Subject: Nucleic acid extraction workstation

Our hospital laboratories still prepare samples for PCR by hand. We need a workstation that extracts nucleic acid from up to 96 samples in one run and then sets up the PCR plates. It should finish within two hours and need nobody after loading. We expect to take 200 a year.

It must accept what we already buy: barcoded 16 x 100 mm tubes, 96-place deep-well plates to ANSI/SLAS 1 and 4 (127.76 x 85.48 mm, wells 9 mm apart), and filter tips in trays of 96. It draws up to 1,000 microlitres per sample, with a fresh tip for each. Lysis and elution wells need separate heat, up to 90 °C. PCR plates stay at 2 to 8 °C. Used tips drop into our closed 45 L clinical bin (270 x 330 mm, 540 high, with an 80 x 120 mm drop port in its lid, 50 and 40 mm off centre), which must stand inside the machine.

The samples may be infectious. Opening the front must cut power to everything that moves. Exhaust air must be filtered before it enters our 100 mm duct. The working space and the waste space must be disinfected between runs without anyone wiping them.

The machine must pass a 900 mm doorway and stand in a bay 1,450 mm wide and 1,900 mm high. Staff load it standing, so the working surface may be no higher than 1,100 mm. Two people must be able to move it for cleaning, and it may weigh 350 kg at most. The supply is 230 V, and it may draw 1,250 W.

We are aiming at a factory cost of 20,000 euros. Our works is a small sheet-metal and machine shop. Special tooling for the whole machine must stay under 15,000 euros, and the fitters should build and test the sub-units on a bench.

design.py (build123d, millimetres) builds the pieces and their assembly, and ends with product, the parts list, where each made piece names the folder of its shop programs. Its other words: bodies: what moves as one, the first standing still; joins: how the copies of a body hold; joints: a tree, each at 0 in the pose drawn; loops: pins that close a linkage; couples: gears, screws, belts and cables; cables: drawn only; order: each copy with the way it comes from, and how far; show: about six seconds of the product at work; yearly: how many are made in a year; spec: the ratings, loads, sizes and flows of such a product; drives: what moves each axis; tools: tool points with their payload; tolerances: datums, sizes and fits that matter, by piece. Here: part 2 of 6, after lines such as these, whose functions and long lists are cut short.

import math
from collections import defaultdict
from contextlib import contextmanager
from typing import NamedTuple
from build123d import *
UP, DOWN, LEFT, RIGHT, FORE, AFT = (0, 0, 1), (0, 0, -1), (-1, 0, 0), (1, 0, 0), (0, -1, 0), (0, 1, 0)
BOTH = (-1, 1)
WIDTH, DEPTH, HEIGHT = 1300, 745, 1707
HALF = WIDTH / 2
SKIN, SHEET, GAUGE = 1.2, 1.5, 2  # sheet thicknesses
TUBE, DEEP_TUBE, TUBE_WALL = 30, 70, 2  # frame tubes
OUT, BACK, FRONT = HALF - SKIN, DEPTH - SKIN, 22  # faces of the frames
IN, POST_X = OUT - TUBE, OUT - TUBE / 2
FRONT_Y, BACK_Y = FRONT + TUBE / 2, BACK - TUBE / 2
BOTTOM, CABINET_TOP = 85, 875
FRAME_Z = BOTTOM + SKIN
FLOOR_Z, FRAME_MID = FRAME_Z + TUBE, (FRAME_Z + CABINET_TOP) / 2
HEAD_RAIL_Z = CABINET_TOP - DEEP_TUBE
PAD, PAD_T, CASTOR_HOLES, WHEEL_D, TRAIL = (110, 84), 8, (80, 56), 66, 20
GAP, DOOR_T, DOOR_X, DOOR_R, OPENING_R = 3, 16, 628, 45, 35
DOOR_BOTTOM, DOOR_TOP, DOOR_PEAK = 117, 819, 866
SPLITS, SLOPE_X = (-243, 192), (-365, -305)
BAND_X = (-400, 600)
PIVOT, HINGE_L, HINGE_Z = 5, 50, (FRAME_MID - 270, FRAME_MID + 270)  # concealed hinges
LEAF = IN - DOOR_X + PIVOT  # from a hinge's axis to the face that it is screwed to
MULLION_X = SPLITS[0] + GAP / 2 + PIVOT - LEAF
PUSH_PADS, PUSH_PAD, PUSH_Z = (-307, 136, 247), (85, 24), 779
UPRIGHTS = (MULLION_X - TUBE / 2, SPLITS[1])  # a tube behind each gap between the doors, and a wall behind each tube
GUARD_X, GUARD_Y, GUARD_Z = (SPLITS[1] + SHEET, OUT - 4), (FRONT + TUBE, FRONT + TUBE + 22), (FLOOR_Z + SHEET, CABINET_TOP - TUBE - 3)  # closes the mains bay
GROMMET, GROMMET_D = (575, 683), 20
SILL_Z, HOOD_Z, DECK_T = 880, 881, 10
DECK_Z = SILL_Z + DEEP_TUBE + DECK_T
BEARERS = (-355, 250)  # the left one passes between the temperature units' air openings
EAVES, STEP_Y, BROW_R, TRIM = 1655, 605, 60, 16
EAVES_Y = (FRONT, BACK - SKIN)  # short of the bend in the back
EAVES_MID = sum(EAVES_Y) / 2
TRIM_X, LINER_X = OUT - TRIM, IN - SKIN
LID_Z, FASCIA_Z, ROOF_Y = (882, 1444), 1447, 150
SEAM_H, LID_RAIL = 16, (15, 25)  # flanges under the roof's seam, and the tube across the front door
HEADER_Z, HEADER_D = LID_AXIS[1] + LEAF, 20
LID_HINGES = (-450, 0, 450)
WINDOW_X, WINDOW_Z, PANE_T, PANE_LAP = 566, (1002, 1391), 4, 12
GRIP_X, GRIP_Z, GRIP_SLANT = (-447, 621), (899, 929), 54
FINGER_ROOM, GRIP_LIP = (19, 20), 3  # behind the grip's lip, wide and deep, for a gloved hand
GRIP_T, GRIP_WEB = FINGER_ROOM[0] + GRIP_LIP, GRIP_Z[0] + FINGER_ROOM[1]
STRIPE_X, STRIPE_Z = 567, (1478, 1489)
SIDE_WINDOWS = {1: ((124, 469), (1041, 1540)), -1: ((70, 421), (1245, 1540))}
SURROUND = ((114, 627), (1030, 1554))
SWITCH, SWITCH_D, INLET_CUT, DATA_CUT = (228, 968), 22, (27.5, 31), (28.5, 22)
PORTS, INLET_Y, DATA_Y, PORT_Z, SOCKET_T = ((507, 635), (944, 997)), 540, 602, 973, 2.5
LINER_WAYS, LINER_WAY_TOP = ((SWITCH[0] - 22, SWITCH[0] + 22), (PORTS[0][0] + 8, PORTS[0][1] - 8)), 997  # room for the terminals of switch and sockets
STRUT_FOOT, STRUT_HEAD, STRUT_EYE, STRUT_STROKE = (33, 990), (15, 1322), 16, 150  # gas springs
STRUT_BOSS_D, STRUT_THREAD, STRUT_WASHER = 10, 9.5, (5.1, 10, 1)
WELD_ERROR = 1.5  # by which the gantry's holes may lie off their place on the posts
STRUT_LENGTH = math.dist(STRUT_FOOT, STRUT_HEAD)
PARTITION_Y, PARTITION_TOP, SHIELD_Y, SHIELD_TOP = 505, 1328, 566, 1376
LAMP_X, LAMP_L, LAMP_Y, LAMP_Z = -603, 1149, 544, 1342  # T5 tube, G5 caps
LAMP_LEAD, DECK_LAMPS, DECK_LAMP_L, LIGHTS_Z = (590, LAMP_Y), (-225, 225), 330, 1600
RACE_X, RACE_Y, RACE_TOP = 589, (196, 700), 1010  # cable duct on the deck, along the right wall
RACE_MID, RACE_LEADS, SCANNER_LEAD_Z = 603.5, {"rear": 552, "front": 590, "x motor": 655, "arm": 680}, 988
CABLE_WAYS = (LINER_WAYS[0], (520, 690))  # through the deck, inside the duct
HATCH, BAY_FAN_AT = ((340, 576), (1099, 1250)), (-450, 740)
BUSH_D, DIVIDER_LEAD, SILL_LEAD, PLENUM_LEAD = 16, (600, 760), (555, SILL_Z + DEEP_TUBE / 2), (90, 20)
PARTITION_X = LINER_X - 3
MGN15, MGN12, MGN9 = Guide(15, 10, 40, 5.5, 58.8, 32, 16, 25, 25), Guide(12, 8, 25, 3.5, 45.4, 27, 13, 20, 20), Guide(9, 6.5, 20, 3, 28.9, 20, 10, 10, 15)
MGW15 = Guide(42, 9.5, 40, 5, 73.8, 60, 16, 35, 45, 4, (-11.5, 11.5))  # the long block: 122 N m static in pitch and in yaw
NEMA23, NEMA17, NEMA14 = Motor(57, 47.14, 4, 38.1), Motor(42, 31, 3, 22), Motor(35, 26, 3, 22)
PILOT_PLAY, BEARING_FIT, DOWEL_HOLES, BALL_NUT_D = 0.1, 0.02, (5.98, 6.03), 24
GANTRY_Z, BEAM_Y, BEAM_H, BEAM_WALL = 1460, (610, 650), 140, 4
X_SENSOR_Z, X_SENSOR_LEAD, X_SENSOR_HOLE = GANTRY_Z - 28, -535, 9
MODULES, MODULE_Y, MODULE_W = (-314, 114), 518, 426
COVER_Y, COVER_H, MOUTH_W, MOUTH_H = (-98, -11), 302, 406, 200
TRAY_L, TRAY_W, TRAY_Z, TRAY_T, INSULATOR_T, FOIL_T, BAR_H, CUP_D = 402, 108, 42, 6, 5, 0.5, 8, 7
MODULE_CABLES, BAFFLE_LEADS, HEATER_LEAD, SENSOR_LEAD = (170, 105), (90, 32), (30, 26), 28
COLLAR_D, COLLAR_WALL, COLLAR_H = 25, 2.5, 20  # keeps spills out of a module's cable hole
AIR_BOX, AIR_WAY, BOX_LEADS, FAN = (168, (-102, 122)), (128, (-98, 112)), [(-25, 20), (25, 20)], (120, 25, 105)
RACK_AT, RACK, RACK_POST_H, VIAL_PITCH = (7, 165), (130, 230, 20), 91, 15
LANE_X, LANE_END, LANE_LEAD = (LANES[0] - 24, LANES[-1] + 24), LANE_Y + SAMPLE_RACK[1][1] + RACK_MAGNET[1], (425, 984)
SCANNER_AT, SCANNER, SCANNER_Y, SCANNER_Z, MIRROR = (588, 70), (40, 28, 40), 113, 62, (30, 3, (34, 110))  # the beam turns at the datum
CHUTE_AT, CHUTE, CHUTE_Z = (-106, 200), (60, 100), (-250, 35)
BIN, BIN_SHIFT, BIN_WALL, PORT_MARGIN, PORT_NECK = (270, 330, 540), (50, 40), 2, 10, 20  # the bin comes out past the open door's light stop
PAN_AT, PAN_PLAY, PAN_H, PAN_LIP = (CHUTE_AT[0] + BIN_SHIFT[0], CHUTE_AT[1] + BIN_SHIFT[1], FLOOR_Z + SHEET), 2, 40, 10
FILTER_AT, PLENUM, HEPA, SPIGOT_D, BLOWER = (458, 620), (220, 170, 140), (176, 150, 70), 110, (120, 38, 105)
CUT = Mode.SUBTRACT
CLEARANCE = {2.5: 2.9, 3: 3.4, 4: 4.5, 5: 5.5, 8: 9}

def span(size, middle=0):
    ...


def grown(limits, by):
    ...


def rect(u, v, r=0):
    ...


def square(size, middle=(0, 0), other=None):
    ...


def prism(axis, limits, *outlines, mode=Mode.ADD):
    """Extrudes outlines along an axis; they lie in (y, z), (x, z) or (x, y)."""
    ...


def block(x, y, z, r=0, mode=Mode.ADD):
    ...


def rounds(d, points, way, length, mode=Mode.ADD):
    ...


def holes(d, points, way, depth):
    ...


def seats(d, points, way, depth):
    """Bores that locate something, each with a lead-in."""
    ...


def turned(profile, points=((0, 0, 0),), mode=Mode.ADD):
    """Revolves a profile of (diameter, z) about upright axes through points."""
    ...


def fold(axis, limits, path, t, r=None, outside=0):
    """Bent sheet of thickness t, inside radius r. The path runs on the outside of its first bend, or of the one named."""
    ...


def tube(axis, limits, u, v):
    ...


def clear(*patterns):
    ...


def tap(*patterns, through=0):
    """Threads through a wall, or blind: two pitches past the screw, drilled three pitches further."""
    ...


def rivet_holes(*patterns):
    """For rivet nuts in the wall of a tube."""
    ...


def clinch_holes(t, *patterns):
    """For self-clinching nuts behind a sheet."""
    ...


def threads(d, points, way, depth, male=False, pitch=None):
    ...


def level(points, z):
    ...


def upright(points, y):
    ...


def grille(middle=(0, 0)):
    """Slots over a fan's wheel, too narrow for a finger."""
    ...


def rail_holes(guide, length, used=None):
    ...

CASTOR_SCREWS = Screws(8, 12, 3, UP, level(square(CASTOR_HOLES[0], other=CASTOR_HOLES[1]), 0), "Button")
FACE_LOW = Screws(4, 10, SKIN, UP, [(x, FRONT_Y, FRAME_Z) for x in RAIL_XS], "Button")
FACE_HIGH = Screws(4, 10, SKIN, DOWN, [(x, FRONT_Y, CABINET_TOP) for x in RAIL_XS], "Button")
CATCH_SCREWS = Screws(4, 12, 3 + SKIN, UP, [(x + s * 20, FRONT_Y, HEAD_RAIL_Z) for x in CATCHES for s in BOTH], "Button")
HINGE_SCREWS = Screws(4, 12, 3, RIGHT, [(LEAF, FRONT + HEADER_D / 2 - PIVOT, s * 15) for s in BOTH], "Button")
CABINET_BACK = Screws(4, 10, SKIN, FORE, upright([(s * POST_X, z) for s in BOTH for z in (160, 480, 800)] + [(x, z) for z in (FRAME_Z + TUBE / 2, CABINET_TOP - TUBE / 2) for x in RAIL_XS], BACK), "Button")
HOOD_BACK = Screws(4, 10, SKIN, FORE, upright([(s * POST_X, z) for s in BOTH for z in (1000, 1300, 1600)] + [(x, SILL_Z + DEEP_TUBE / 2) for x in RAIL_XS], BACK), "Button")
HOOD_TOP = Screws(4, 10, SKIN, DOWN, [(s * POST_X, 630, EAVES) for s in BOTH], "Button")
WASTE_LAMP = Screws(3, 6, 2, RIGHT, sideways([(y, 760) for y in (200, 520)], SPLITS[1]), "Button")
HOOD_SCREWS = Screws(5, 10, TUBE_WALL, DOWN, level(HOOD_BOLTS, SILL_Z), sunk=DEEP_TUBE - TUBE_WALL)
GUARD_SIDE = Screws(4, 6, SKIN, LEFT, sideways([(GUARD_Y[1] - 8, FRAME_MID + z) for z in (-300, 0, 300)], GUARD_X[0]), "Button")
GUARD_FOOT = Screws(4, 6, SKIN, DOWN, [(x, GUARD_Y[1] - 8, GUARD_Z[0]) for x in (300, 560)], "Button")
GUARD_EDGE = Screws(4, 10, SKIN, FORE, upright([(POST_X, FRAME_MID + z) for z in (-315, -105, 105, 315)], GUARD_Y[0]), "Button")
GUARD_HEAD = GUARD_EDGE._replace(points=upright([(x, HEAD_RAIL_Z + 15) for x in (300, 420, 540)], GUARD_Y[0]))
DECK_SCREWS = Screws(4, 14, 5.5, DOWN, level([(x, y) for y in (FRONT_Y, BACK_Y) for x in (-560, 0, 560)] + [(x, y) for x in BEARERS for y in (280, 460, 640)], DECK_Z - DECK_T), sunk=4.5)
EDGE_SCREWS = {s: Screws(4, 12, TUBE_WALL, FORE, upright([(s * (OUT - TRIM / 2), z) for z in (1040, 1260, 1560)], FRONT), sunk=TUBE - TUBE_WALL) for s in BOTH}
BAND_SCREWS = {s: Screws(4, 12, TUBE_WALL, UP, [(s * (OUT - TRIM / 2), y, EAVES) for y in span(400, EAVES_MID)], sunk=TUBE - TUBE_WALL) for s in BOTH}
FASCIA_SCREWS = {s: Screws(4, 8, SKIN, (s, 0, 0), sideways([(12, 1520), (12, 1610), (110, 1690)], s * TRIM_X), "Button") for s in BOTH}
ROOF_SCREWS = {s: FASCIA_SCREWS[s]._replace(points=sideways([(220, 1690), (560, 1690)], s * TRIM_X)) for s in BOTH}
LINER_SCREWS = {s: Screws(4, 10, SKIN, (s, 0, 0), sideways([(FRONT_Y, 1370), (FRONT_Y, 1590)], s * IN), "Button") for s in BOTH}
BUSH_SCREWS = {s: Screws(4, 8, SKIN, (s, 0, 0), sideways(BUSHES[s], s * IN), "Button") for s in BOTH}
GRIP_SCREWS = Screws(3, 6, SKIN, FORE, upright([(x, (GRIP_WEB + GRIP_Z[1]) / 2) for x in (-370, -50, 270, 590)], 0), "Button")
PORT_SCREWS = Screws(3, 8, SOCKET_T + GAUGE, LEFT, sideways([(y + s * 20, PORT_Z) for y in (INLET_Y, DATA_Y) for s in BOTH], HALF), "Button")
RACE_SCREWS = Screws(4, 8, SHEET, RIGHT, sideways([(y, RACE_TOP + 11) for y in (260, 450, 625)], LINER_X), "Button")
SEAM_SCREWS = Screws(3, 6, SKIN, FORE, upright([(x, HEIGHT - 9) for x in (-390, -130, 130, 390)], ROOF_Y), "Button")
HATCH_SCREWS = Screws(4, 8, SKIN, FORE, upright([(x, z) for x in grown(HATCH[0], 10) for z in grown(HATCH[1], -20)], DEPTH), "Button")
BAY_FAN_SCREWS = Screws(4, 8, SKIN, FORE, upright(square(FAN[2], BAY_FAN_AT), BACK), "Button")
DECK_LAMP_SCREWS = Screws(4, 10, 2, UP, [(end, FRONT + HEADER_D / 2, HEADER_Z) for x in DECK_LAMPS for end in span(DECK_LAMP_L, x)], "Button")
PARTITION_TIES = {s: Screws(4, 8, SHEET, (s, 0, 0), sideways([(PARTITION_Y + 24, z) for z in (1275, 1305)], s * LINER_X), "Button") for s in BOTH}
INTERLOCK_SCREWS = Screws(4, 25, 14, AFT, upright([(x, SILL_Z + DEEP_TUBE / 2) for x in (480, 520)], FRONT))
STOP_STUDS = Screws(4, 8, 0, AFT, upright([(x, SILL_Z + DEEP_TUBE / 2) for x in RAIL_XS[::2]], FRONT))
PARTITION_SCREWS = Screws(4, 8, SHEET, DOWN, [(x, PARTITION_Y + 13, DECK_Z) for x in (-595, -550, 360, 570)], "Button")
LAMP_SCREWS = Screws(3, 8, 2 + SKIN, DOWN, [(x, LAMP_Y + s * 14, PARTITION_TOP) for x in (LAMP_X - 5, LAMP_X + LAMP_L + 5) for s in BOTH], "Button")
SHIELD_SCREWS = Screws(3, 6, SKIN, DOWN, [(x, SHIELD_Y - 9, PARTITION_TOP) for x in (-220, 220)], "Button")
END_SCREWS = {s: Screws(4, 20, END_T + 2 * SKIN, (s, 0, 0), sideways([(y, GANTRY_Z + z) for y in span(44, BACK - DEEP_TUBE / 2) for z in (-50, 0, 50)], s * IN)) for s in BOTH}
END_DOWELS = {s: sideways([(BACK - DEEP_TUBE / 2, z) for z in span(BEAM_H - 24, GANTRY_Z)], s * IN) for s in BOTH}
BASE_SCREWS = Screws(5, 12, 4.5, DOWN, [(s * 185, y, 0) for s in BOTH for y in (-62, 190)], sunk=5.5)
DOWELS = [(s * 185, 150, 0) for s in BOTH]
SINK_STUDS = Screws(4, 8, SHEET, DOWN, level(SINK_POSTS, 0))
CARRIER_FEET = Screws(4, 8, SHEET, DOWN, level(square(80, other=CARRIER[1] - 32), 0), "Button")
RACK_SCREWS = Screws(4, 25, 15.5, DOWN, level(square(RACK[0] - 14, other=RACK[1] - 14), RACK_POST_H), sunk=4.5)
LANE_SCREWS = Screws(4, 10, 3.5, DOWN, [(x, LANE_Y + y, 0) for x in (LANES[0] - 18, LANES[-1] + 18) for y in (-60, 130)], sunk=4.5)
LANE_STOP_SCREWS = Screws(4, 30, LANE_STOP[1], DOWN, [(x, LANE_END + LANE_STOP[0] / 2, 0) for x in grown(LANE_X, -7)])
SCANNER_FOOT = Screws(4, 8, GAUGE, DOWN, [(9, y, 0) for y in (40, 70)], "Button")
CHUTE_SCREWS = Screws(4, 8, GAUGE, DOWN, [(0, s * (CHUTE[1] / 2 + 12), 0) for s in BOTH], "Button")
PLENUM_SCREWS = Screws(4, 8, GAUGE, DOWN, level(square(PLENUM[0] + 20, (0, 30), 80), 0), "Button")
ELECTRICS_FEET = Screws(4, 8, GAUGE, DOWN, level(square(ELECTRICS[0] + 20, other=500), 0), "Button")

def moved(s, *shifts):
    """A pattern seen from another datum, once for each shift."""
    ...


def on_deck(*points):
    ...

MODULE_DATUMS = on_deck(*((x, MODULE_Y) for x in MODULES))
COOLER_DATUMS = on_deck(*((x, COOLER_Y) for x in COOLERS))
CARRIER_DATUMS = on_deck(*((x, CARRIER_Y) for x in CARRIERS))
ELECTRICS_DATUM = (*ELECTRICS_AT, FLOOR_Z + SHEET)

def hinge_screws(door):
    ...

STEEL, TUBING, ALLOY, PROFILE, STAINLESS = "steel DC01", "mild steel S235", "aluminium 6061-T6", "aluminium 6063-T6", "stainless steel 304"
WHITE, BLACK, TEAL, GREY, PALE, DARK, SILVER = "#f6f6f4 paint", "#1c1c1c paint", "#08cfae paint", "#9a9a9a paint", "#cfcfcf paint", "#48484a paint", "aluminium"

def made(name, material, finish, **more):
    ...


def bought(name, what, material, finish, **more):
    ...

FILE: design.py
@made("Door jamb", TUBING, WHITE)  # laps the gap between middle and right door against the waste lamp's light
def make_door_jamb():
    with BuildPart() as post:
        tube("z", (FLOOR_Z, HEAD_RAIL_Z), span(TUBE, UPRIGHTS[1]), span(TUBE, FRONT_Y))
    return post.part


@made("Castor pad", TUBING, WHITE)
def make_castor_pad():
    with BuildPart() as pad:
        block(span(PAD[0]), span(PAD[1]), (0, PAD_T), 5)
        tap(CASTOR_SCREWS, through=PAD_T)
    return pad.part


@made("Cabinet floor", STEEL, WHITE)
def make_cabinet_floor():
    z, notch = (FLOOR_Z, FLOOR_Z + SHEET), TUBE + 8
    with BuildPart() as floor:
        block(span(2 * POST_X), (FRONT_Y, BACK_Y), z)
        prism("z", z, *(rect(span(notch, x), span(notch, y), 2) for x, y in [*square(2 * POST_X, (0, (FRONT + BACK) / 2), BACK_Y - FRONT_Y), *((x, FRONT_Y) for x in UPRIGHTS)]), mode=CUT)
        clinch_holes(SHEET, moved(ELECTRICS_FEET, ELECTRICS_DATUM), GUARD_FOOT)
    return floor.part


@made("Divider", STEEL, WHITE)
def make_divider():
    x, z, back = SPLITS[1], (FLOOR_Z + SHEET, CABINET_TOP - 5), BACK - TUBE
    with BuildPart() as divider:
        fold("y", (FRONT + TUBE, back - 4 * SHEET), [(x - 20, z[0]), (x + SHEET, z[0]), (x + SHEET, z[1])], SHEET)
        fold("z", (z[0] + 4 * SHEET, z[1]), [(x + SHEET, back - 20), (x + SHEET, back), (x - 20, back)], SHEET)
        clinch_holes(SHEET, WASTE_LAMP, GUARD_SIDE)
        holes(BUSH_D, [(x, *DIVIDER_LEAD)], RIGHT, SHEET)
    return divider.part


@made("Bay wall", STEEL, WHITE)  # keeps the waste lamp's light from the vents, the fan, the left grommet and the left door
def make_bay_wall():
    x, (low, high), rail, back = UPRIGHTS[0], (FLOOR_Z + SHEET, CABINET_TOP - 5), BACK - TUBE, BACK - 0.5
    with BuildPart() as wall:
        fold("y", (FRONT + TUBE, rail), [(x - 20, low), (x, low), (x, high), (x - 20, high)], SKIN)
        fold("z", (low + RELIEF, CABINET_TOP - TUBE - 1), [(x, rail - 20), (x, back), (x - 20, back)], SKIN)
    return wall.part


@made("Bin pan", STEEL, WHITE)  # the bin is lifted over its front lip, and then stands within 2 of its place
def make_bin_pan():
    x, y = (side / 2 + PAN_PLAY + SKIN for side in BIN[:2])
    with BuildPart() as pan:
        fold("y", span(2 * (y - RELIEF)), [(-x, PAN_H), (-x, 0), (x, 0), (x, PAN_H)], SKIN)
        fold("x", span(2 * (x - RELIEF)), [(-y, PAN_LIP), (-y, 0), (y, 0), (y, PAN_H)], SKIN)
    return pan.part


@made("Bay guard", STEEL, WHITE)  # laps jamb, head rail and post from behind, and is screwed along all four edges: the mains bay opens at the back only
def make_bay_guard():
    (x0, x1), (y0, y1), (z0, z1) = GUARD_X, GUARD_Y, GUARD_Z
    with BuildPart() as guard:
        fold("z", grown(GUARD_Z, -RELIEF), [(x0, y1), (x0, y0), (x1, y0)], SKIN)
        fold("x", (x0 + RELIEF, IN - 10), [(y1, z0), (y0, z0), (y0, z1), (y1, z1)], SKIN)
        clear(GUARD_SIDE, GUARD_FOOT, GUARD_EDGE, GUARD_HEAD)
    return guard.part


@made("Cabinet side", STEEL, WHITE)
def make_cabinet_side():
    with BuildPart() as side:
        prism("x", (0, SKIN), rect((4, DEPTH), (BOTTOM, CABINET_TOP + SKIN), 2))
        holes(GROMMET_D, [(0, *GROMMET)], RIGHT, SKIN)
    return side.part


@made("Cabinet back", STEEL, WHITE)
def make_cabinet_back():
    with BuildPart() as back:
        prism("y", (BACK, DEPTH), rect(span(2 * OUT - 1), (BOTTOM, CABINET_TOP), 2))
        prism("y", (BACK, DEPTH), *(rect(span(100, x), span(6, z + 16 * k), 3) for x in (340, 480) for z in (170, 660) for k in range(6)), mode=CUT)  # vents
        prism("y", (BACK, DEPTH), *grille(BAY_FAN_AT), *(rect(span(100, x), span(6, 170 + 16 * k), 3) for x in (-540, -430, -320) for k in range(12)), mode=CUT)  # cooling air out of the left bay and into it
        clear(CABINET_BACK, BAY_FAN_SCREWS)
    return back.part


@made("Face frame", STEEL, BLACK)
def make_face_frame():
    top, x, r, bend = CABINET_TOP + SKIN, DOOR_X + GAP, OPENING_R, 2 * SKIN
    with BuildPart() as frame:
        fold("x", span(2 * (OUT - bend)), [(48, BOTTOM), (0, BOTTOM), (0, top), (48, top)], SKIN)
        fold("z", (BOTTOM + bend + 1, top - bend - 1), [(-OUT, FRONT - 1), (-OUT, 0), (OUT, 0), (OUT, FRONT - 1)], SKIN)
        prism("y", (0, SKIN), [(-x, DOOR_BOTTOM - GAP, r), (x, DOOR_BOTTOM - GAP, r), (x, DOOR_TOP + GAP, 3), (BAND_X[1], DOOR_TOP + GAP, 1), (BAND_X[1], DOOR_PEAK + GAP, 1), (-x, DOOR_PEAK + GAP, 3)], mode=CUT)
        clear(FACE_LOW, FACE_HIGH)
    return frame.part


@made("Teal band", STEEL, "#2aa79b paint")
def make_teal_band():
    with BuildPart() as band:
        fold("x", grown(BAND_X, 10), [(48, HEAD_RAIL_Z - SKIN), (FRONT - SKIN, HEAD_RAIL_Z - SKIN), (FRONT - SKIN, CABINET_TOP - 2)], SKIN)
        prism("z", span(6, HEAD_RAIL_Z), *(rect(span(TUBE + 4, x), (FRONT - SKIN, 48)) for x in UPRIGHTS), mode=CUT)
        clear(CATCH_SCREWS)
    return band.part


def door_edge(axis, edge, inward, *lengths):
    """Return flanges of a door, along x or z."""
    for limits in lengths:
        path = [(edge + inward * 10, 0), (edge, 0), (edge, DOOR_T)]
        fold(axis, limits, path if axis == "z" else [p[::-1] for p in path], SKIN)


def between_hinges(start, end, hinges):
    stops = [start, *(h + s * (HINGE_L / 2 + 2) for h in hinges for s in BOTH), end]
    return list(zip(stops[::2], stops[1::2]))


BEND, RELIEF = 2 * SKIN, 2 * SKIN + 1  # flanges stop short of corners and of curved edges


@made("Left door", STEEL, WHITE)
def make_left_door():
    x0, x1 = -DOOR_X, SPLITS[0] - GAP / 2
    top, foot = Vector(SLOPE_X[0], 0, DOOR_PEAK - BEND), Vector(SLOPE_X[1], 0, DOOR_TOP - BEND)
    with BuildPart() as slope:
        door_edge("x", BEND, -1, (4, (foot - top).length - 8))
    with BuildPart() as door:
        prism("y", (0, SKIN), [(x0 + BEND, DOOR_BOTTOM + BEND, DOOR_R - BEND), (x1 - BEND, DOOR_BOTTOM + BEND), (x1 - BEND, DOOR_TOP - BEND), (SLOPE_X[1], DOOR_TOP - BEND, 6), (SLOPE_X[0], DOOR_PEAK - BEND, 6), (x0 + BEND, DOOR_PEAK - BEND)])
        door_edge("z", x0, 1, *between_hinges(DOOR_BOTTOM + DOOR_R + 1, DOOR_PEAK - RELIEF, HINGE_Z))
        door_edge("z", x1, -1, (DOOR_BOTTOM + RELIEF, DOOR_TOP - RELIEF))
        door_edge("x", DOOR_BOTTOM, 1, (x0 + DOOR_R + 1, x1 - RELIEF))
        door_edge("x", DOOR_PEAK, -1, (x0 + RELIEF, SLOPE_X[0] - 4))
        door_edge("x", DOOR_TOP, -1, (SLOPE_X[1] + 8, x1 - RELIEF))
        add(Plane(top, x_dir=foot - top, y_dir=AFT) * slope.part)
    return door.part


@made("Middle door", STEEL, WHITE)
def make_middle_door():
    x = grown(SPLITS, -GAP / 2)
    with BuildPart() as door:
        prism("y", (0, SKIN), rect(grown(x, -BEND), (DOOR_BOTTOM + BEND, DOOR_TOP - BEND)))
        door_edge("z", x[0], 1, *between_hinges(DOOR_BOTTOM + RELIEF, DOOR_TOP - RELIEF, HINGE_Z))
        door_edge("z", x[1], -1, (DOOR_BOTTOM + RELIEF, DOOR_TOP - RELIEF))
        door_edge("x", DOOR_BOTTOM, 1, grown(x, -RELIEF))
        door_edge("x", DOOR_TOP, -1, grown(x, -RELIEF))
    return door.part


@made("Light stop", STEEL, BLACK)  # inside the middle door, it shades the hinges' cut-outs from the waste lamp
def make_light_stop():
    x = MULLION_X + 28
    with BuildPart() as strip:
        fold("z", grown((FLOOR_Z, HEAD_RAIL_Z), -8), [(x + 15, SKIN), (x, SKIN), (x - 18, FRONT_Y + 2)], SKIN)
    return strip.part


@made("Right door", STEEL, WHITE)
def make_right_door():
    x0, x1 = SPLITS[1] + GAP / 2, DOOR_X
    with BuildPart() as door:
        prism("y", (0, SKIN), [(x0 + BEND, DOOR_BOTTOM + BEND), (x1 - BEND, DOOR_BOTTOM + BEND, DOOR_R - BEND), (x1 - BEND, DOOR_TOP - BEND), (x0 + BEND, DOOR_TOP - BEND)])
        door_edge("z", x0, 1, (DOOR_BOTTOM + RELIEF, DOOR_TOP - RELIEF))
        door_edge("z", x1, -1, *between_hinges(DOOR_BOTTOM + DOOR_R + 1, DOOR_TOP - RELIEF, HINGE_Z))
        door_edge("x", DOOR_BOTTOM, 1, (x0 + RELIEF, x1 - DOOR_R - 1))
        door_edge("x", DOOR_TOP, -1, (x0 + RELIEF, x1 - RELIEF))
    return door.part


@made("Push pad", "acrylic", "#55575a plastic")
def make_push_pad():
    with BuildPart() as pad:
        prism("y", (-SHEET, 0), rect(span(PUSH_PAD[0]), span(PUSH_PAD[1]), PUSH_PAD[1] / 2))
    return pad.part


@made("Split pad", "acrylic", "#8d8f92 plastic")  # square toward the gap between middle and right door
def make_split_pad():
    (x0, x1), (z0, z1), r = span(PUSH_PAD[0]), span(PUSH_PAD[1]), PUSH_PAD[1] / 2
    with BuildPart() as pad:
        prism("y", (-SHEET, 0), [(x0, z0, r), (x1, z0, 2), (x1, z1, 2), (x0, z1, r)])
    return pad.part


HINGE = "concealed weld-on enclosure hinge 50 mm"


@bought("Hinge leaf", HINGE, TUBING, "zinc steel")
def make_hinge_leaf():
    with BuildPart() as leaf:
        block((LEAF - 3, LEAF), (10, 35), span(HINGE_L))
        prism("z", span(20), [(-2, 0), (2, 0), (2, 5), (LEAF, 14), (LEAF - 3, 14), (LEAF - 3, 10)])
        rounds(7, [(0, 0, -10)], UP, 20)
        rounds(3, [(0, 0, -22)], UP, 44)
        clear(HINGE_SCREWS)
    return leaf.part


@bought("Hinge wing", HINGE, TUBING, WHITE)
def make_hinge_wing():
    with BuildPart() as wing:
        block((-28, 0), (SKIN - PIVOT, SKIN - PIVOT + 2), span(44))
        rounds(7, [(0, 0, -22)], UP, 44)
        block((-4, 4), span(8), span(20.2), mode=CUT)
        holes(3.1, [(0, 0, -22)], UP, 44)
    return wing.part


@bought("Door catch", "magnetic push-to-open catch 40 N, 3 mm push, with door contact 24 V 1 A", "ABS", "white plastic")
def make_door_catch():
    with BuildPart() as catch:
        block(span(54), (FRONT_Y - 8, FRONT_Y + 8), (-3, 0), 3)
        block(span(24), (12, FRONT_Y + 8), (-14, 0))
        rounds(11, [(0, 12, -7.5)], FORE, 12 - SKIN)
        holes(CLEARANCE[4], [(s * 20, FRONT_Y, 0) for s in BOTH], DOWN, 3)
    return catch.part


CASTOR = "low heavy-duty hooded swivel castor 66 mm with brake, 200 kg"  # two opposite ones may carry the whole machine
AXLE_Z = WHEEL_D / 2 - FRAME_Z


@bought("Castor plate", CASTOR, TUBING, "blackened steel")
def make_castor_plate():
    with BuildPart() as plate:
        block(span(CASTOR_HOLES[0] + 20), span(CASTOR_HOLES[1] + 20), (-3, 0), 6)
        turned([(0, -3), (44, -3), (44, -11), (12, -11), (12, -16), (20, -16), (20, -18), (0, -18)])
        clear(CASTOR_SCREWS)
    return plate.part


@bought("Castor fork", CASTOR, TUBING, "#222222 paint")
def make_castor_fork():
    with BuildPart() as fork:
        prism("z", (-74, -11.1), [(-31, -60, 6), (31, -60, 6), (31, 55, 31), (-31, 55, 31)])
        prism("x", span(62), [(-60, -11.1), (-44, -11.1), (-60, -28)], mode=CUT)
        prism("z", (-74, -15.9), [(-26, -56, 2), (26, -56, 2), (26, 50, 26), (-26, 50, 26)], mode=CUT)
        prism("x", span(52), [(-57, -25), (-44, -12), (-40, -16), (-55, -31)])
        prism("x", span(44), [(-58, -28), (-70, -34, 5), (-73, -66), (-79, -72), (-76, -75), (-68, -68), (-65, -39), (-58, -36)])  # brake pedal
        rounds(8, [(-27, -TRAIL, AXLE_Z)], RIGHT, 54)
        holes(12.1, [(0, 0, -10)], DOWN, 7)
    return fork.part


@bought("Castor wheel", CASTOR, "PA6", "black rubber")
def make_castor_wheel():
    with BuildPart() as wheel:
        turned([(8.1, -25.9), (20, -25.9), (20, -24), (WHEEL_D, -24, 5), (WHEEL_D, 24, 5), (20, 24), (20, 25.9), (8.1, 25.9)])
    return wheel.part


def snap_bush(wall, d=BUSH_D):
    barb, end = -wall - 0.1, -wall - 4
    with BuildPart() as bush:
        turned([(d - 2.4, 1.5), (d + 3, 1.5), (d + 3, 0), (d - 0.1, 0), (d - 0.1, barb), (d + 0.8, barb), (d - 1, end), (d - 2.4, end)])
    return bush.part


@bought("Cable bush", "snap-in cable grommet 16 mm, for walls to 2 mm", "PA6", "black plastic")
def make_cable_bush():
    return snap_bush(GAUGE)


@bought("Tray bush", "snap-in cable grommet 16 mm, for walls to 6 mm", "PA6", "black plastic")
def make_tray_bush():
    return snap_bush(TRAY_T)


@bought("Beam bush", "snap-in cable grommet 9 mm, for walls to 4 mm", "PA6", "black plastic")
def make_beam_bush():
    return snap_bush(BEAM_WALL, X_SENSOR_HOLE)


CAPPED_GROMMET = "cable grommet 20 mm with tethered cap"


@bought("Grommet", CAPPED_GROMMET, "rubber EPDM", "black rubber")
def make_grommet():
    with BuildPart() as grommet:
        turned([(14, 2.5), (28, 2.5, 1.5), (28, 0), (GROMMET_D, 0), (GROMMET_D, -SKIN), (GROMMET_D + 1.4, -SKIN), (GROMMET_D - 1, -4), (14, -4)])
    return grommet.part


@bought("Grommet cap", CAPPED_GROMMET, "rubber EPDM", "#dcdcdc plastic")
def make_grommet_cap():
    with BuildPart() as cap:
        rounds(28, [(0, -32, 0.2)], UP, 2)
        block(span(6), (-20, -14), (0.2, 1))
    return cap.part


# ---------------------------------------------------------------- hood
@made("Side sill", TUBING, BLACK)
def make_side_sill():
    with BuildPart() as sill:
        tube("y", (FRONT, BACK), span(TUBE), (SILL_Z, SILL_Z + DEEP_TUBE))
        clear(moved(HOOD_SCREWS, (POST_X, 0, 0)))
    return sill.part


@made("Front sill", TUBING, BLACK)
def make_front_sill():
    with BuildPart() as sill:
        tube("x", (-IN, IN), span(TUBE, FRONT_Y), (SILL_Z, SILL_Z + DEEP_TUBE))
        rivet_holes(DECK_SCREWS, INTERLOCK_SCREWS, STOP_STUDS)
        holes(BUSH_D, upright([SILL_LEAD], FRONT), AFT, TUBE)
    return sill.part


@made("Rear sill", TUBING, BLACK)
def make_rear_sill():
    with BuildPart() as sill:
        tube("x", (-IN, IN), span(TUBE, BACK_Y), (SILL_Z, SILL_Z + DEEP_TUBE))
        rivet_holes(DECK_SCREWS, HOOD_BACK)
    return sill.part


@made("Deck bearer", TUBING, BLACK)
def make_deck_bearer():
    with BuildPart() as bearer:
        tube("y", (FRONT + TUBE, BACK - TUBE), span(TUBE, BEARERS[1]), (DECK_Z - DECK_T - TUBE, DECK_Z - DECK_T))
        rivet_holes(DECK_SCREWS)
    return bearer.part


def hood_post(side):
    with BuildPart() as post:
        tube("z", (DECK_Z - DECK_T, EAVES - TUBE), span(TUBE, side * POST_X), span(TUBE, FRONT_Y))
        clear(EDGE_SCREWS[side])
        rivet_holes(LINER_SCREWS[side])
        holes(STRUT_BOSS_D, [(side * IN, *STRUT_FOOT)], (side, 0, 0), TUBE)
    return post.part


@made("Left hood post", TUBING, BLACK)
def make_left_hood_post():
    return hood_post(-1)


@made("Right hood post", TUBING, BLACK)
def make_right_hood_post():
    return hood_post(1)


@bought("Strut boss", "weld-in threaded bush M5, 10 x 30", TUBING, BLACK, threads=threads(5, [(0, 0, 0)], UP, TUBE))
def make_strut_boss():
    with BuildPart() as boss:
        turned(rect((5, STRUT_BOSS_D), (0, TUBE)))
    return boss.part

def gantry_post(side):
    with BuildPart() as post:
        tube("z", (DECK_Z - DECK_T, EAVES - TUBE), span(TUBE, side * POST_X), (BACK - DEEP_TUBE, BACK))
        rivet_holes(HOOD_BACK)
        rivet_holes(END_SCREWS[side])  # these and the dowel holes are made after welding, in one jig that stands on the deck's seats
        seats(DOWEL_HOLES[1], END_DOWELS[side], (side, 0, 0), TUBE / 2)
    return post.part


@made("Left gantry post", TUBING, BLACK)
def make_left_gantry_post():
    return gantry_post(-1)


@made("Right gantry post", TUBING, BLACK)
def make_right_gantry_post():
    return gantry_post(1)


@made("Eaves rail", TUBING, BLACK)
def make_eaves_rail():
    with BuildPart() as rail:
        tube("y", EAVES_Y, (IN, OUT), (EAVES - TUBE, EAVES))
        clear(BAND_SCREWS[1])
        rivet_holes(HOOD_TOP, HOOD_TOP._replace(points=[(x, 2 * EAVES_MID - y, z) for x, y, z in HOOD_TOP.points]))  # at both ends, so that one rail serves either side
    return rail.part


@made("Door header", TUBING, BLACK)
def make_door_header():
    with BuildPart() as header:
        tube("x", (-IN, IN), (FRONT, FRONT + HEADER_D), (HEADER_Z, HEADER_Z + TUBE))
        rivet_holes(hinge_screws("front door"), DECK_LAMP_SCREWS)
    return header.part


@made("Hood shim", TUBING, BLACK)
def make_hood_shim():
    with BuildPart() as shim:
        block(span(TUBE - 10), span(50), (CABINET_TOP, SILL_Z), 3)
        holes(HOOD_SCREWS.d, [(0, 0, CABINET_TOP)], UP, SILL_Z - CABINET_TOP)
    return shim.part


COLLARS = [Vector(at) + Vector(*MODULE_CABLES) for at in MODULE_DATUMS]


# Every opening has a collar or a cover, bedded in silicone, as are the deck's edges and screws; the sealant is left out
@made("Deck", ALLOY, "#77797c paint")
def make_deck():
    z = (DECK_Z - DECK_T, DECK_Z)
    with BuildPart() as deck:
        block(span(2 * (LINER_X - 0.6)), (FRONT + 1, BACK - 1), z, 3)
        prism("z", z, *(rect((RACE_X + 3, OUT), y, 5) for y in CABLE_WAYS), rect(span(CHUTE[0] + 2, CHUTE_AT[0]), span(CHUTE[1] + 2, CHUTE_AT[1]), 5),
              *(rect(span(AIR_WAY[0], x), [y + v for v in AIR_WAY[1]], 5) for x, y, _ in COOLER_DATUMS), mode=CUT)
        holes(COLLAR_D + 0.1, COLLARS, DOWN, DECK_T)
        seats(DOWEL_HOLES[0], [Vector(at) + Vector(p) for at in MODULE_DATUMS for p in DOWELS], DOWN, DECK_T)
        clear(DECK_SCREWS)
        tap(PARTITION_SCREWS, moved(BASE_SCREWS, *MODULE_DATUMS), moved(SINK_STUDS, *COOLER_DATUMS), moved(CARRIER_FEET, *CARRIER_DATUMS), moved(RACK_SCREWS, (*RACK_AT, DECK_Z - RACK_POST_H)),
            moved(LANE_SCREWS, (0, 0, DECK_Z)), moved(LANE_STOP_SCREWS, (0, 0, DECK_Z)), moved(SCANNER_FOOT, *on_deck(SCANNER_AT)), moved(CHUTE_SCREWS, *on_deck(CHUTE_AT)), moved(PLENUM_SCREWS, *on_deck(FILTER_AT)), through=DECK_T)
    return deck.part


@made("Cable collar", "PA6", "black plastic")  # its rounded rims spare the cables
def make_cable_collar():
    with BuildPart() as collar:
        turned(rect((COLLAR_D - 2 * COLLAR_WALL, COLLAR_D), (-DECK_T, COLLAR_H), 1))
    return collar.part


@made("Cable duct", STEEL, DARK)  # covers the mains terminals, and is the kerb round the cable ways
def make_cable_duct():
    relief, wall, (front, back) = 2 * SHEET + 1, LINER_X - SHEET, RACE_Y
    with BuildPart() as duct:
        fold("y", grown(RACE_Y, -relief), [(RACE_X, DECK_Z), (RACE_X, RACE_TOP), (wall, RACE_TOP), (wall, RACE_TOP + 18)], SHEET)
        fold("z", (DECK_Z, RACE_TOP - relief), [(LINER_X - 0.6, front), (RACE_X, front), (RACE_X, back), (LINER_X - 0.6, back)], SHEET)
        holes(BUSH_D, [(RACE_MID, y, RACE_TOP) for y in RACE_LEADS.values()], DOWN, SHEET)
        holes(BUSH_D, [(RACE_MID, front, SCANNER_LEAD_Z)], AFT, SHEET)
        holes(BUSH_D, [(RACE_X, *LANE_LEAD)], RIGHT, SHEET)
        clear(RACE_SCREWS)
    return duct.part


def liner(side):
    x = (side * LINER_X, side * IN)
    with BuildPart() as wall:
        prism("x", x, rect((FRONT + 4, BACK - 1), (DECK_Z + 1, EAVES - 5), 3))
        prism("x", x, rect(*SIDE_WINDOWS[side], 3), rect(span(HEADER_D + 4, FRONT + HEADER_D / 2), span(TUBE + 4, HEADER_Z + TUBE / 2), 2), mode=CUT)
        clear(LINER_SCREWS[side], BUSH_SCREWS[side])
        holes(5.2, [(x[0], *STRUT_FOOT)], (side, 0, 0), SKIN)
        holes(END_SCREWS[side].d + 2 * WELD_ERROR, END_SCREWS[side].points, (-side, 0, 0), SKIN)
        holes(6 + 2 * WELD_ERROR, END_DOWELS[side], (-side, 0, 0), SKIN)
        clinch_holes(SKIN, PARTITION_TIES[side])
        if side > 0:
            prism("x", x, *(rect(y, (SILL_Z, LINER_WAY_TOP), 8) for y in LINER_WAYS), mode=CUT)
            clinch_holes(SKIN, RACE_SCREWS)
    return wall.part


@made("Left liner", STEEL, DARK)
def make_left_liner():
    return liner(-1)


@made("Right liner", STEEL, DARK)
def make_right_liner():
    return liner(1)


SOCKET_CUTS = [rect(span(cut[0], y), span(cut[1], PORT_Z), 2) for y, cut in ((INLET_Y, INLET_CUT), (DATA_Y, DATA_CUT))]


def hood_side(side):
    x, top = (side * OUT, side * HALF), EAVES + 2
    with BuildPart() as panel:
        prism("x", x, [(12, HOOD_Z, 2), (DEPTH, HOOD_Z, 2), (DEPTH, top, 2), (12, top, 45)])
        prism("x", x, rect(*SIDE_WINDOWS[side], 3), mode=CUT)
        if side > 0:
            prism("x", x, *SOCKET_CUTS, mode=CUT)
            clinch_holes(SKIN, PORT_SCREWS)
            holes(SWITCH_D + 0.3, [(OUT, *SWITCH)], RIGHT, SKIN)
    return panel.part


@made("Left hood side", STEEL, WHITE)
def make_left_hood_side():
    return hood_side(-1)


@made("Right hood side", STEEL, WHITE)
def make_right_hood_side():
    return hood_side(1)


def reveal(side):
    """Half of the white lining between a side window and its pane."""
    w, h = ((b - a) / 2 + SKIN for a, b in SIDE_WINDOWS[side])
    with BuildPart() as strip:
        fold("x", span(TUBE - PANE_T), [(-w + BEND, -h), (w, -h), (w, h - BEND)], SKIN)
    return strip.part


@made("Left reveal", STEEL, WHITE)
def make_left_reveal():
    return reveal(-1)


@made("Right reveal", STEEL, WHITE)
def make_right_reveal():
    return reveal(1)


def side_pane(side):
    with BuildPart() as pane:
        prism("x", (side * IN, side * (IN + PANE_T)), rect(*(grown(limits, PANE_LAP) for limits in SIDE_WINDOWS[side]), 6))
    return pane.part


@made("Left pane", "acrylic", "clear")  # UV-blocking grade, as are the other panes
def make_left_pane():
    return side_pane(-1)


@made("Right pane", "acrylic", "clear")
def make_right_pane():
    return side_pane(1)


@made("Window surround", "aluminium 5052-H32", TEAL)
def make_window_surround():
    with BuildPart() as surround:
        prism("x", (HALF, HALF + SHEET), rect(*SURROUND, 18))
        prism("x", (HALF, HALF + SHEET), rect(*SIDE_WINDOWS[1], 8), mode=CUT)
    return surround.part


@made("Switch bezel", "aluminium 5052-H32", TEAL)
def make_switch_bezel():
    with BuildPart() as bezel:
        prism("x", (HALF, HALF + GAUGE), rect(span(48, SWITCH[0]), span(54, SWITCH[1]), 12))
        holes(SWITCH_D + 0.3, [(HALF, *SWITCH)], RIGHT, GAUGE)
    return bezel.part


@made("Port plate", "PC V0", "#08cfae plastic")  # an insulator, so it needs no earth lead
def make_port_plate():
    with BuildPart() as plate:
        prism("x", (HALF, HALF + GAUGE), rect(*PORTS, 6))
        prism("x", (HALF, HALF + GAUGE), *SOCKET_CUTS, mode=CUT)
        clear(PORT_SCREWS)  # the sockets' screws clamp it to the hood side
    return plate.part


def socket(cut, *mouths):
    h = cut[1] / 2 + 2
    with BuildPart() as body:
        prism("x", (0, SOCKET_T), [(-27, 0, 5), (-16, -h, 3), (16, -h, 3), (27, 0, 5), (16, h, 3), (-16, h, 3)])
        prism("x", (-24, 0), rect(span(cut[0] - 0.3), span(cut[1] - 0.3), 2))
        prism("x", (-14, SOCKET_T), *mouths, mode=CUT)
        holes(CLEARANCE[3], [(0, s * 20, 0) for s in BOTH], RIGHT, SOCKET_T)
    return body.part


@bought("Mains inlet", "IEC C14 inlet socket with fuse, 250 V 10 A or 125 V 15 A", "PA6 V0", "black plastic")
def make_mains_inlet():
    return socket(INLET_CUT, [(-12, -4), (12, -4), (12, 7), (7, 12), (-7, 12), (-12, 7)])


@bought("Data socket", "RJ45 and USB panel socket", "PA6 V0", "#0c9c86 plastic")
def make_data_socket():
    return socket(DATA_CUT, rect((-11, 1), span(11)), rect((5, 10.5), span(13)))


POWER_SWITCH = "latching push switch 22 mm, 250 V 16 A, two poles"


@bought("Power switch", POWER_SWITCH, "PA6 V0", "#b8434a plastic", threads=threads(SWITCH_D, [(0, 0, 0)], DOWN, 14, True, 1))
def make_power_switch():
    with BuildPart() as switch:
        turned([(0, 3), (18, 3), (18, 2), (26, 2, 1), (26, 0), (SWITCH_D, 0), (SWITCH_D, -14), (18, -14), (18, -26), (0, -26)])
    return switch.part


@bought("Switch nut", "panel nut M22 x 1", "brass C360", "nickel", threads=threads(SWITCH_D, [(0, 0, 0)], DOWN, 3, False, 1))
def make_switch_nut():
    with BuildPart() as nut:
        with BuildSketch():
            RegularPolygon(12.5, 6, major_radius=False)
            Circle(SWITCH_D / 2, mode=CUT)
        extrude(amount=-3)
    return nut.part


@bought("Weld bush", "weld-on threaded standoff M4 x 30", TUBING, WHITE, threads=threads(4, [(0, 0, 0)], UP, 10))
def make_weld_bush():
    with BuildPart() as bush:
        turned([(4, 0), (8, 0), (8, TUBE - 1.5), (16, TUBE - 1.5), (16, TUBE), (0, TUBE), (0, 10), (4, 10)])
    return bush.part


def edge_post(side):
    with BuildPart() as post:
        block((side * TRIM_X, side * OUT), (0, FRONT), (HOOD_Z, HEIGHT - BROW_R), 2)
        tap(EDGE_SCREWS[side], FASCIA_SCREWS[side])
    return post.part


@made("Left edge post", PROFILE, BLACK)
def make_left_edge_post():
    return edge_post(-1)


@made("Right edge post", PROFILE, BLACK)
def make_right_edge_post():
    return edge_post(1)


def top_band(side):
    with BuildPart() as band:
        prism("x", (side * TRIM_X, side * OUT), [(0, HEIGHT - BROW_R), (FRONT - 4, HEIGHT - BROW_R), (FRONT - 4, EAVES, 4), (STEP_Y, EAVES), (STEP_Y, HEIGHT), (0, HEIGHT, BROW_R)])
        tap(BAND_SCREWS[side], FASCIA_SCREWS[side], ROOF_SCREWS[side])
    return band.part


@made("Left top band", ALLOY, "#333333 paint")
def make_left_top_band():
    return top_band(-1)


@made("Right top band", ALLOY, "#333333 paint")
def make_right_top_band():
    return top_band(1)


def roof_flanges(y):
    fold("y", y, [(-TRIM_X, HEIGHT - 27), (-TRIM_X, HEIGHT), (TRIM_X, HEIGHT), (TRIM_X, HEIGHT - 27)], SKIN)


@made("Fascia", STEEL, WHITE)
def make_fascia():
    x = span(2 * (TRIM_X - BEND))
    with BuildPart() as fascia:
        fold("x", x, [(0, FASCIA_Z + 20), (0, HEIGHT), (ROOF_Y - 20, HEIGHT)], SKIN, BROW_R - SKIN)
        fold("x", x, [(DOOR_T, FASCIA_Z), (0, FASCIA_Z), (0, FASCIA_Z + 20)], SKIN)
        fold("z", (FASCIA_Z + RELIEF, HEIGHT - BROW_R - 4), [(-TRIM_X, 20), (-TRIM_X, 0), (TRIM_X, 0), (TRIM_X, 20)], SKIN)
        fold("x", x, [(ROOF_Y - 20, HEIGHT), (ROOF_Y, HEIGHT), (ROOF_Y, HEIGHT - SEAM_H)], SKIN)
        roof_flanges((BROW_R + 4, ROOF_Y - RELIEF))
        clinch_holes(SKIN, SEAM_SCREWS)
        prism("y", (0, SKIN), rect(span(2 * STRIPE_X), STRIPE_Z, 2), mode=CUT)
        clear(*FASCIA_SCREWS.values())
    return fascia.part


@made("Roof", STEEL, WHITE)
def make_roof():
    with BuildPart() as roof:
        fold("x", span(2 * (TRIM_X - BEND)), [(ROOF_Y, HEIGHT - SEAM_H), (ROOF_Y, HEIGHT), (STEP_Y, HEIGHT), (STEP_Y, EAVES + 0.5)], SKIN)
        roof_flanges(grown((ROOF_Y, STEP_Y), -RELIEF))
        clear(SEAM_SCREWS, *ROOF_SCREWS.values())
    return roof.part


@made("Hood back", STEEL, WHITE)
def make_hood_back():
    with BuildPart() as back:
        fold("x", span(2 * OUT - 1), [(DEPTH, HOOD_Z), (DEPTH, EAVES + SKIN), (STEP_Y + 0.5, EAVES + SKIN)], SKIN)
        holes(SPIGOT_D + 4, [(FILTER_AT[0], BACK, DECK_Z + PLENUM[2] / 2)], AFT, SKIN)
        prism("y", (BACK, DEPTH), rect(*HATCH, 6), mode=CUT)
        clear(HOOD_BACK, HOOD_TOP)
        clinch_holes(SKIN, HATCH_SCREWS)
    return back.part


@made("Filter hatch", STEEL, WHITE)
def make_filter_hatch():
    with BuildPart() as hatch:
        prism("y", (DEPTH, DEPTH + SKIN), rect(grown(HATCH[0], 20), grown(HATCH[1], 10), 6))
        clear(HATCH_SCREWS)
    return hatch.part


@made("Light guide", "acrylic", "#1fe07c plastic")
def make_light_guide():
    with BuildPart() as guide:
        prism("y", (SKIN - 2, SKIN), rect(span(2 * STRIPE_X - 0.6), grown(STRIPE_Z, -0.3), 2))
    return guide.part


@bought("Status light", "self-adhesive LED bar 24 V 6 W, 1150 mm", PROFILE, SILVER, grams=190)
def make_status_light():
    with BuildPart() as bar:
        block(span(1150), (SKIN, SKIN + 8), grown(STRIPE_Z, 6))
    return bar.part


@bought("Chamber light", "self-adhesive LED bar 24 V 5 W, 340 mm", PROFILE, "white plastic", grams=50)
def make_chamber_light():
    with BuildPart() as bar:
        prism("x", span(340), [(-6, 0), (-6, -8, 4), (6, -8, 4), (6, 0)])
    return bar.part


@made("Front door", STEEL, WHITE)
def make_front_door():
    x = span(2 * (DOOR_X + GAP))
    with BuildPart() as door:
        prism("y", (0, SKIN), rect(grown(x, -BEND), grown(LID_Z, -BEND)))
        door_edge("z", x[0], 1, grown(LID_Z, -RELIEF))
        door_edge("z", x[1], -1, grown(LID_Z, -RELIEF))
        door_edge("x", LID_Z[0], 1, grown(x, -RELIEF))
        door_edge("x", LID_Z[1], -1, *between_hinges(*grown(x, -RELIEF), LID_HINGES))
        prism("y", (0, SKIN), [(-WINDOW_X, WINDOW_Z[0], 25), (WINDOW_X, WINDOW_Z[0], 25), (WINDOW_X, WINDOW_Z[1], 5), (-WINDOW_X, WINDOW_Z[1], 5)], mode=CUT)
        clear(GRIP_SCREWS)
    return door.part


@made("Front pane", "acrylic", "clear")
def make_front_pane():
    with BuildPart() as pane:
        prism("y", (SKIN, SKIN + PANE_T), rect(span(2 * (WINDOW_X + PANE_LAP)), grown(WINDOW_Z, PANE_LAP), 10))
    return pane.part


GRIP_SECTION = [(0, GRIP_Z[1]), (-GRIP_T, GRIP_Z[1], 2), (-GRIP_T, GRIP_Z[0], 1), (GRIP_LIP - GRIP_T, GRIP_Z[0], 1), (GRIP_LIP - GRIP_T, GRIP_WEB, 5), (0, GRIP_WEB)]


@made("Grip", PROFILE, "#585a5e paint")
def make_grip():
    run = (GRIP_Z[1] - GRIP_Z[0]) * math.tan(math.radians(GRIP_SLANT))
    with BuildPart() as grip:
        prism("x", GRIP_X, GRIP_SECTION)
        prism("y", (-GRIP_T, 0), [(GRIP_X[0], GRIP_Z[1]), (GRIP_X[0], GRIP_Z[0]), (GRIP_X[0] + run, GRIP_Z[0])], mode=CUT)
        tap(GRIP_SCREWS)
    return grip.part


LID_MID = sum(LID_Z) / 2


@made("Door stiffener", STEEL, WHITE)
def make_door_stiffener():
    with BuildPart() as angle:
        fold("z", span(LID_Z[1] - LID_Z[0] - 32), [(-22, SKIN), (GAUGE, SKIN), (GAUGE, FRONT - 1.5)], GAUGE)
        holes(CLEARANCE[5], [(0, STRUT_HEAD[0], s * (STRUT_HEAD[1] - LID_MID)) for s in BOTH], RIGHT, GAUGE)  # at both ends, so that one angle serves either side
    return angle.part


@made("Door rail", TUBING, WHITE)  # carries the gas springs' push from the stiffeners to the hinges
def make_door_rail():
    y, z = SKIN + GAUGE, WINDOW_Z[1] + PANE_LAP + 1
    with BuildPart() as rail:
        tube("x", span(2 * (LINER_X - 3)), (y, y + LID_RAIL[0]), (z, z + LID_RAIL[1]))
    return rail.part


@bought("Weld nut", "weld nut DIN 928 M5", TUBING, WHITE, threads=threads(5, [(0, 0, 0)], UP, 4.2))
def make_weld_nut():
    with BuildPart() as nut:
        block(span(9), span(9), (0, 4.2), 1)
        holes(5, [(0, 0, 0)], UP, 4.2)
    return nut.part


STRUT = "gas spring 6/15, 130 N, stroke 150, with friction lock"  # fully out at 100 degrees of the door


def strut_eye(z):
    rounds(12, [(0.1 - STRUT_EYE / 2, 0, z)], RIGHT, STRUT_EYE - 0.2)
    holes(6.1, [(-STRUT_EYE / 2, 0, z)], RIGHT, STRUT_EYE)


@bought("Strut tube", STRUT, TUBING, BLACK, grams=130)
def make_strut_tube():
    top = STRUT_LENGTH - 40
    with BuildPart() as cylinder:
        turned([(0, 0), (7, 0), (7, 16), (15, 16), (15, top), (6.1, top), (6.1, top - 20), (13, top - 20), (13, top - 30 - STRUT_STROKE), (0, top - 30 - STRUT_STROKE)])
        strut_eye(0)
    return cylinder.part


@bought("Strut rod", STRUT, "steel C45", "chrome")
def make_strut_rod():
    foot = STRUT_LENGTH - 66 - STRUT_STROKE
    with BuildPart() as rod:
        turned([(0, foot), (12.9, foot), (12.9, foot + 6), (6, foot + 6), (6, STRUT_LENGTH), (0, STRUT_LENGTH)])
        strut_eye(STRUT_LENGTH)
    return rod.part


def shoulder_screw(d, length, thread, thread_l):
    with BuildPart() as screw:
        turned([(0, -thread_l), (thread, -thread_l), (thread, 0), (d, 0), (d, length), (d + 4, length), (d + 4, length + 4), (0, length + 4)])
        with BuildSketch(Plane.XY.offset(length + 4)):
            RegularPolygon(1.5, 6, major_radius=False)
        extrude(amount=-2.5, mode=CUT)
    return screw.part


@bought("Strut pin", "shoulder screw ISO 7379 6 x 16, M5", STAINLESS, "stainless steel", threads=threads(5, [(0, 0, 0)], DOWN, STRUT_THREAD, True))
def make_strut_pin():
    return shoulder_screw(6, STRUT_EYE, 5, STRUT_THREAD)


@bought("Strut washer", "support washer DIN 988 5 x 10 x 1, hardened to 45 HRC", "spring steel", "blackened steel")  # spreads the pin's 3 kN to 55 MPa on the sheet
def make_strut_washer():
    with BuildPart() as washer:
        turned(rect(STRUT_WASHER[:2], (0, STRUT_WASHER[2])))
    return washer.part


@bought("Door stop", "magnetic door stop 16 x 21, 15 N, rubber-faced, M4 stud", TUBING, "black rubber", threads=threads(STOP_STUDS.d, [(0, 0, 0)], DOWN, STOP_STUDS.length, True))
def make_door_stop():
    with BuildPart() as stop:
        turned([(0, -STOP_STUDS.length), (STOP_STUDS.d, -STOP_STUDS.length), (STOP_STUDS.d, 0), (16, 0), (16, FRONT - SKIN, 1), (0, FRONT - SKIN)])
    return stop.part


@bought("Door switch", "coded magnetic safety switch 24 V, two contacts", "PBT-GF30", "red plastic")
def make_door_switch():
    with BuildPart() as switch:
        prism("y", (FRONT - INTERLOCK_SCREWS.grip, FRONT), rect(span(60, 500), span(22, SILL_Z + DEEP_TUBE / 2), 3))
        clear(INTERLOCK_SCREWS)
    return switch.part


@bought("Door magnet", "self-adhesive coded magnet", "PBT-GF30", "red plastic")
def make_door_magnet():
    with BuildPart() as magnet:
        prism("y", (SKIN, 6), rect(span(28, 500), span(18, SILL_Z + DEEP_TUBE / 2), 3))
    return magnet.part


@made("Partition", STEEL, "#8f8f8f paint")
def make_partition():
    x, gate = span(2 * PARTITION_X), (MODULES[0] - MODULE_W / 2 - 1, MODULES[1] + MODULE_W / 2 + 1)
    with BuildPart() as wall:
        fold("x", x, [(PARTITION_Y + 22, DECK_Z), (PARTITION_Y, DECK_Z), (PARTITION_Y, PARTITION_TOP), (SHIELD_Y, PARTITION_TOP)], SHEET)
        fold("z", (RACE_TOP + 24, PARTITION_TOP - 2 * SHEET - 1), [(-LINER_X, PARTITION_Y + 40), (-LINER_X, PARTITION_Y), (LINER_X, PARTITION_Y), (LINER_X, PARTITION_Y + 40)], SHEET)
        prism("y", (PARTITION_Y, PARTITION_Y + 22), rect(gate, (DECK_Z - 5, DECK_Z + COVER_H + 1), 2), rect((RACE_X - 1, OUT), (DECK_Z - 5, RACE_TOP + 1), 2), mode=CUT)
        clear(PARTITION_SCREWS, *PARTITION_TIES.values())
        clinch_holes(SHEET, LAMP_SCREWS, SHIELD_SCREWS)
        holes(BUSH_D, [(*LAMP_LEAD, PARTITION_TOP)], DOWN, SHEET)
    return wall.part


@made("Lamp shield", STEEL, DARK)
def make_lamp_shield():
    with BuildPart() as shield:
        fold("x", span(2 * PARTITION_X), [(LAMP_Y - 20, PARTITION_TOP), (SHIELD_Y + 2, PARTITION_TOP), (SHIELD_Y + 2, SHIELD_TOP)], SKIN)
        clear(LAMP_SCREWS, SHIELD_SCREWS)
        holes(BUSH_D + 6, [(*LAMP_LEAD, PARTITION_TOP)], UP, SKIN)
    return shield.part


UV_LAMP = "UV-C lamp T5 24 V 41 W with G5 holders and driver"


@bought("UV tube", UV_LAMP, "glass", "#e9edf2 plastic", grams=110)
def make_uv_tube():
    with BuildPart() as lamp:
        rounds(15.7, [(LAMP_X, LAMP_Y, LAMP_Z)], RIGHT, LAMP_L)
    return lamp.part


@bought("Lamp holder", UV_LAMP, "PC V0", "white plastic")
def make_lamp_holder():
    z = PARTITION_TOP + SKIN
    with BuildPart() as holder:
        prism("x", span(10), [(-18, z), (18, z), (18, z + 2), (10, z + 2), (10, LAMP_Z + 10, 10), (-10, LAMP_Z + 10, 10), (-10, z + 2), (-18, z + 2)])
        holes(CLEARANCE[3], [(0, s * 14, z) for s in BOTH], UP, 2)
    return holder.part


# The module covers shade the deck from the rear tube; these two shine on all of it, and into the modules' mouths
@bought("Deck lamp", "UV-C batten lamp T5 24 V 16 W with reflector and driver", "PC V0", "white plastic", grams=190)
def make_deck_lamp():
    ends = span(DECK_LAMP_L - 18)
    with BuildPart() as batten:
        block(span(DECK_LAMP_L + 14), span(18), (-2, 0), 3)
        block(ends, span(18), (-12, 0))
        for s, x in zip(BOTH, ends):
            prism("x", (x - s * 12, x), [(-9, -12), (-9, -30, 9), (9, -30, 9), (9, -12)])
        rounds(15.7, [(ends[0], 0, -21)], RIGHT, ends[1] - ends[0])
        holes(CLEARANCE[4], [(x, 0, 0) for x in span(DECK_LAMP_L)], DOWN, 2)
    return batten.part


@bought("Waste lamp", "UV-C batten lamp 24 V 8 W", "PC V0", "white plastic", grams=210)
def make_waste_lamp():
    (x, y0, z), (_, y1, _) = WASTE_LAMP.points
    with BuildPart() as batten:
        block((x - 2, x), (y0 - 8, y1 + 8), span(24, z))
        prism("y", (y0 + 10, y1 - 10), [(x - 2, z - 12), (x - 38, z - 12, 12), (x - 38, z + 12, 12), (x - 2, z + 12)])
        clear(WASTE_LAMP)
    return batten.part


# ---------------------------------------------------------------- guides, motors and sensors
def guide_section(guide, play):
    """A rail's section with its two ball grooves."""
    w, h = guide.rail_w / 2 + play, guide.rail_h + play
    side = [(w, 0), (w, h - 3.6), (w - 0.9, h - 2.6), (w, h - 1.6), (w, h)]
    return side + [(-y, z) for y, z in reversed(side)]


def rail(guide, length):
    points = [(x, y, guide.rail_h) for x in rail_holes(guide, length) for y in guide.rows]
    with BuildPart() as part:
        prism("x", span(length), guide_section(guide, 0))
        holes(guide.screw + 0.5, points, DOWN, guide.rail_h)
        holes(2 * guide.screw, points, DOWN, guide.rail_h - guide.grip)
    return part.part


def block_holes(guide):
    return level(square(guide.along, other=guide.across), guide.height)


def guide_block(guide):
    with BuildPart() as part:
        prism("x", span(guide.block_l), rect(span(guide.block_w), (guide.rail_h / 3, guide.height)))
        prism("x", span(guide.block_l), guide_section(guide, 0.03), mode=CUT)
        holes(guide.screw, block_holes(guide), DOWN, 4.5)
    return part.part


for name, guide, size in (("Lift block", MGW15, "MGW15H"), ("Block 15", MGN15, "MGN15"), ("Block 12", MGN12, "MGN12"), ("Block 9", MGN9, "MGN9")):
    bought(name, f"linear guide {size}", "bearing steel 100Cr6", "steel", threads=threads(guide.screw, block_holes(guide), DOWN, 4.5))
for name, size in (("X rail", "MGN15"), ("Lift rail", "MGW15H"), ("Y rail", "MGN12"), ("Tray rail", "MGN12"), ("Index rail", "MGN12"), ("Z rail", "MGN9")):
    bought(name, f"linear guide {size}", "bearing steel 100Cr6", "steel")


def stator(motor, length, shaft):
    """A stepper's case, mounting face at z = 0, with its plug toward +x."""
    h, c = motor.side / 2, motor.side / 10
    corners = level(square(motor.holes), 0)
    with BuildPart() as case:
        if motor is NEMA23:
            block(span(motor.side), span(motor.side), (-length, 0), 4)
            prism("z", (-length, -5), *(rect(span(10, x), span(10, y), 3) for x, y in square(motor.holes + 1.5)), mode=CUT)
            holes(5, corners, DOWN, 5)
        else:
            prism("z", (-length, 0), [(h, c - h), (h, h - c), (h - c, h), (c - h, h), (-h, h - c), (-h, c - h), (c - h, -h), (h - c, -h)] if motor is NEMA17 else rect(span(motor.side), span(motor.side), 3))
            holes(motor.screw, corners, DOWN, 5)
        rounds(motor.pilot, [(0, 0, 0)], UP, 1.6)
        block((h, h + 5), span(14), (3 - length, 11 - length))
        turned([(0, -26), (h + 0.2, -26), (h + 0.2, -6), (shaft + 0.1, -6), (shaft + 0.1, 2), (0, 2)], mode=CUT)
    return case.part
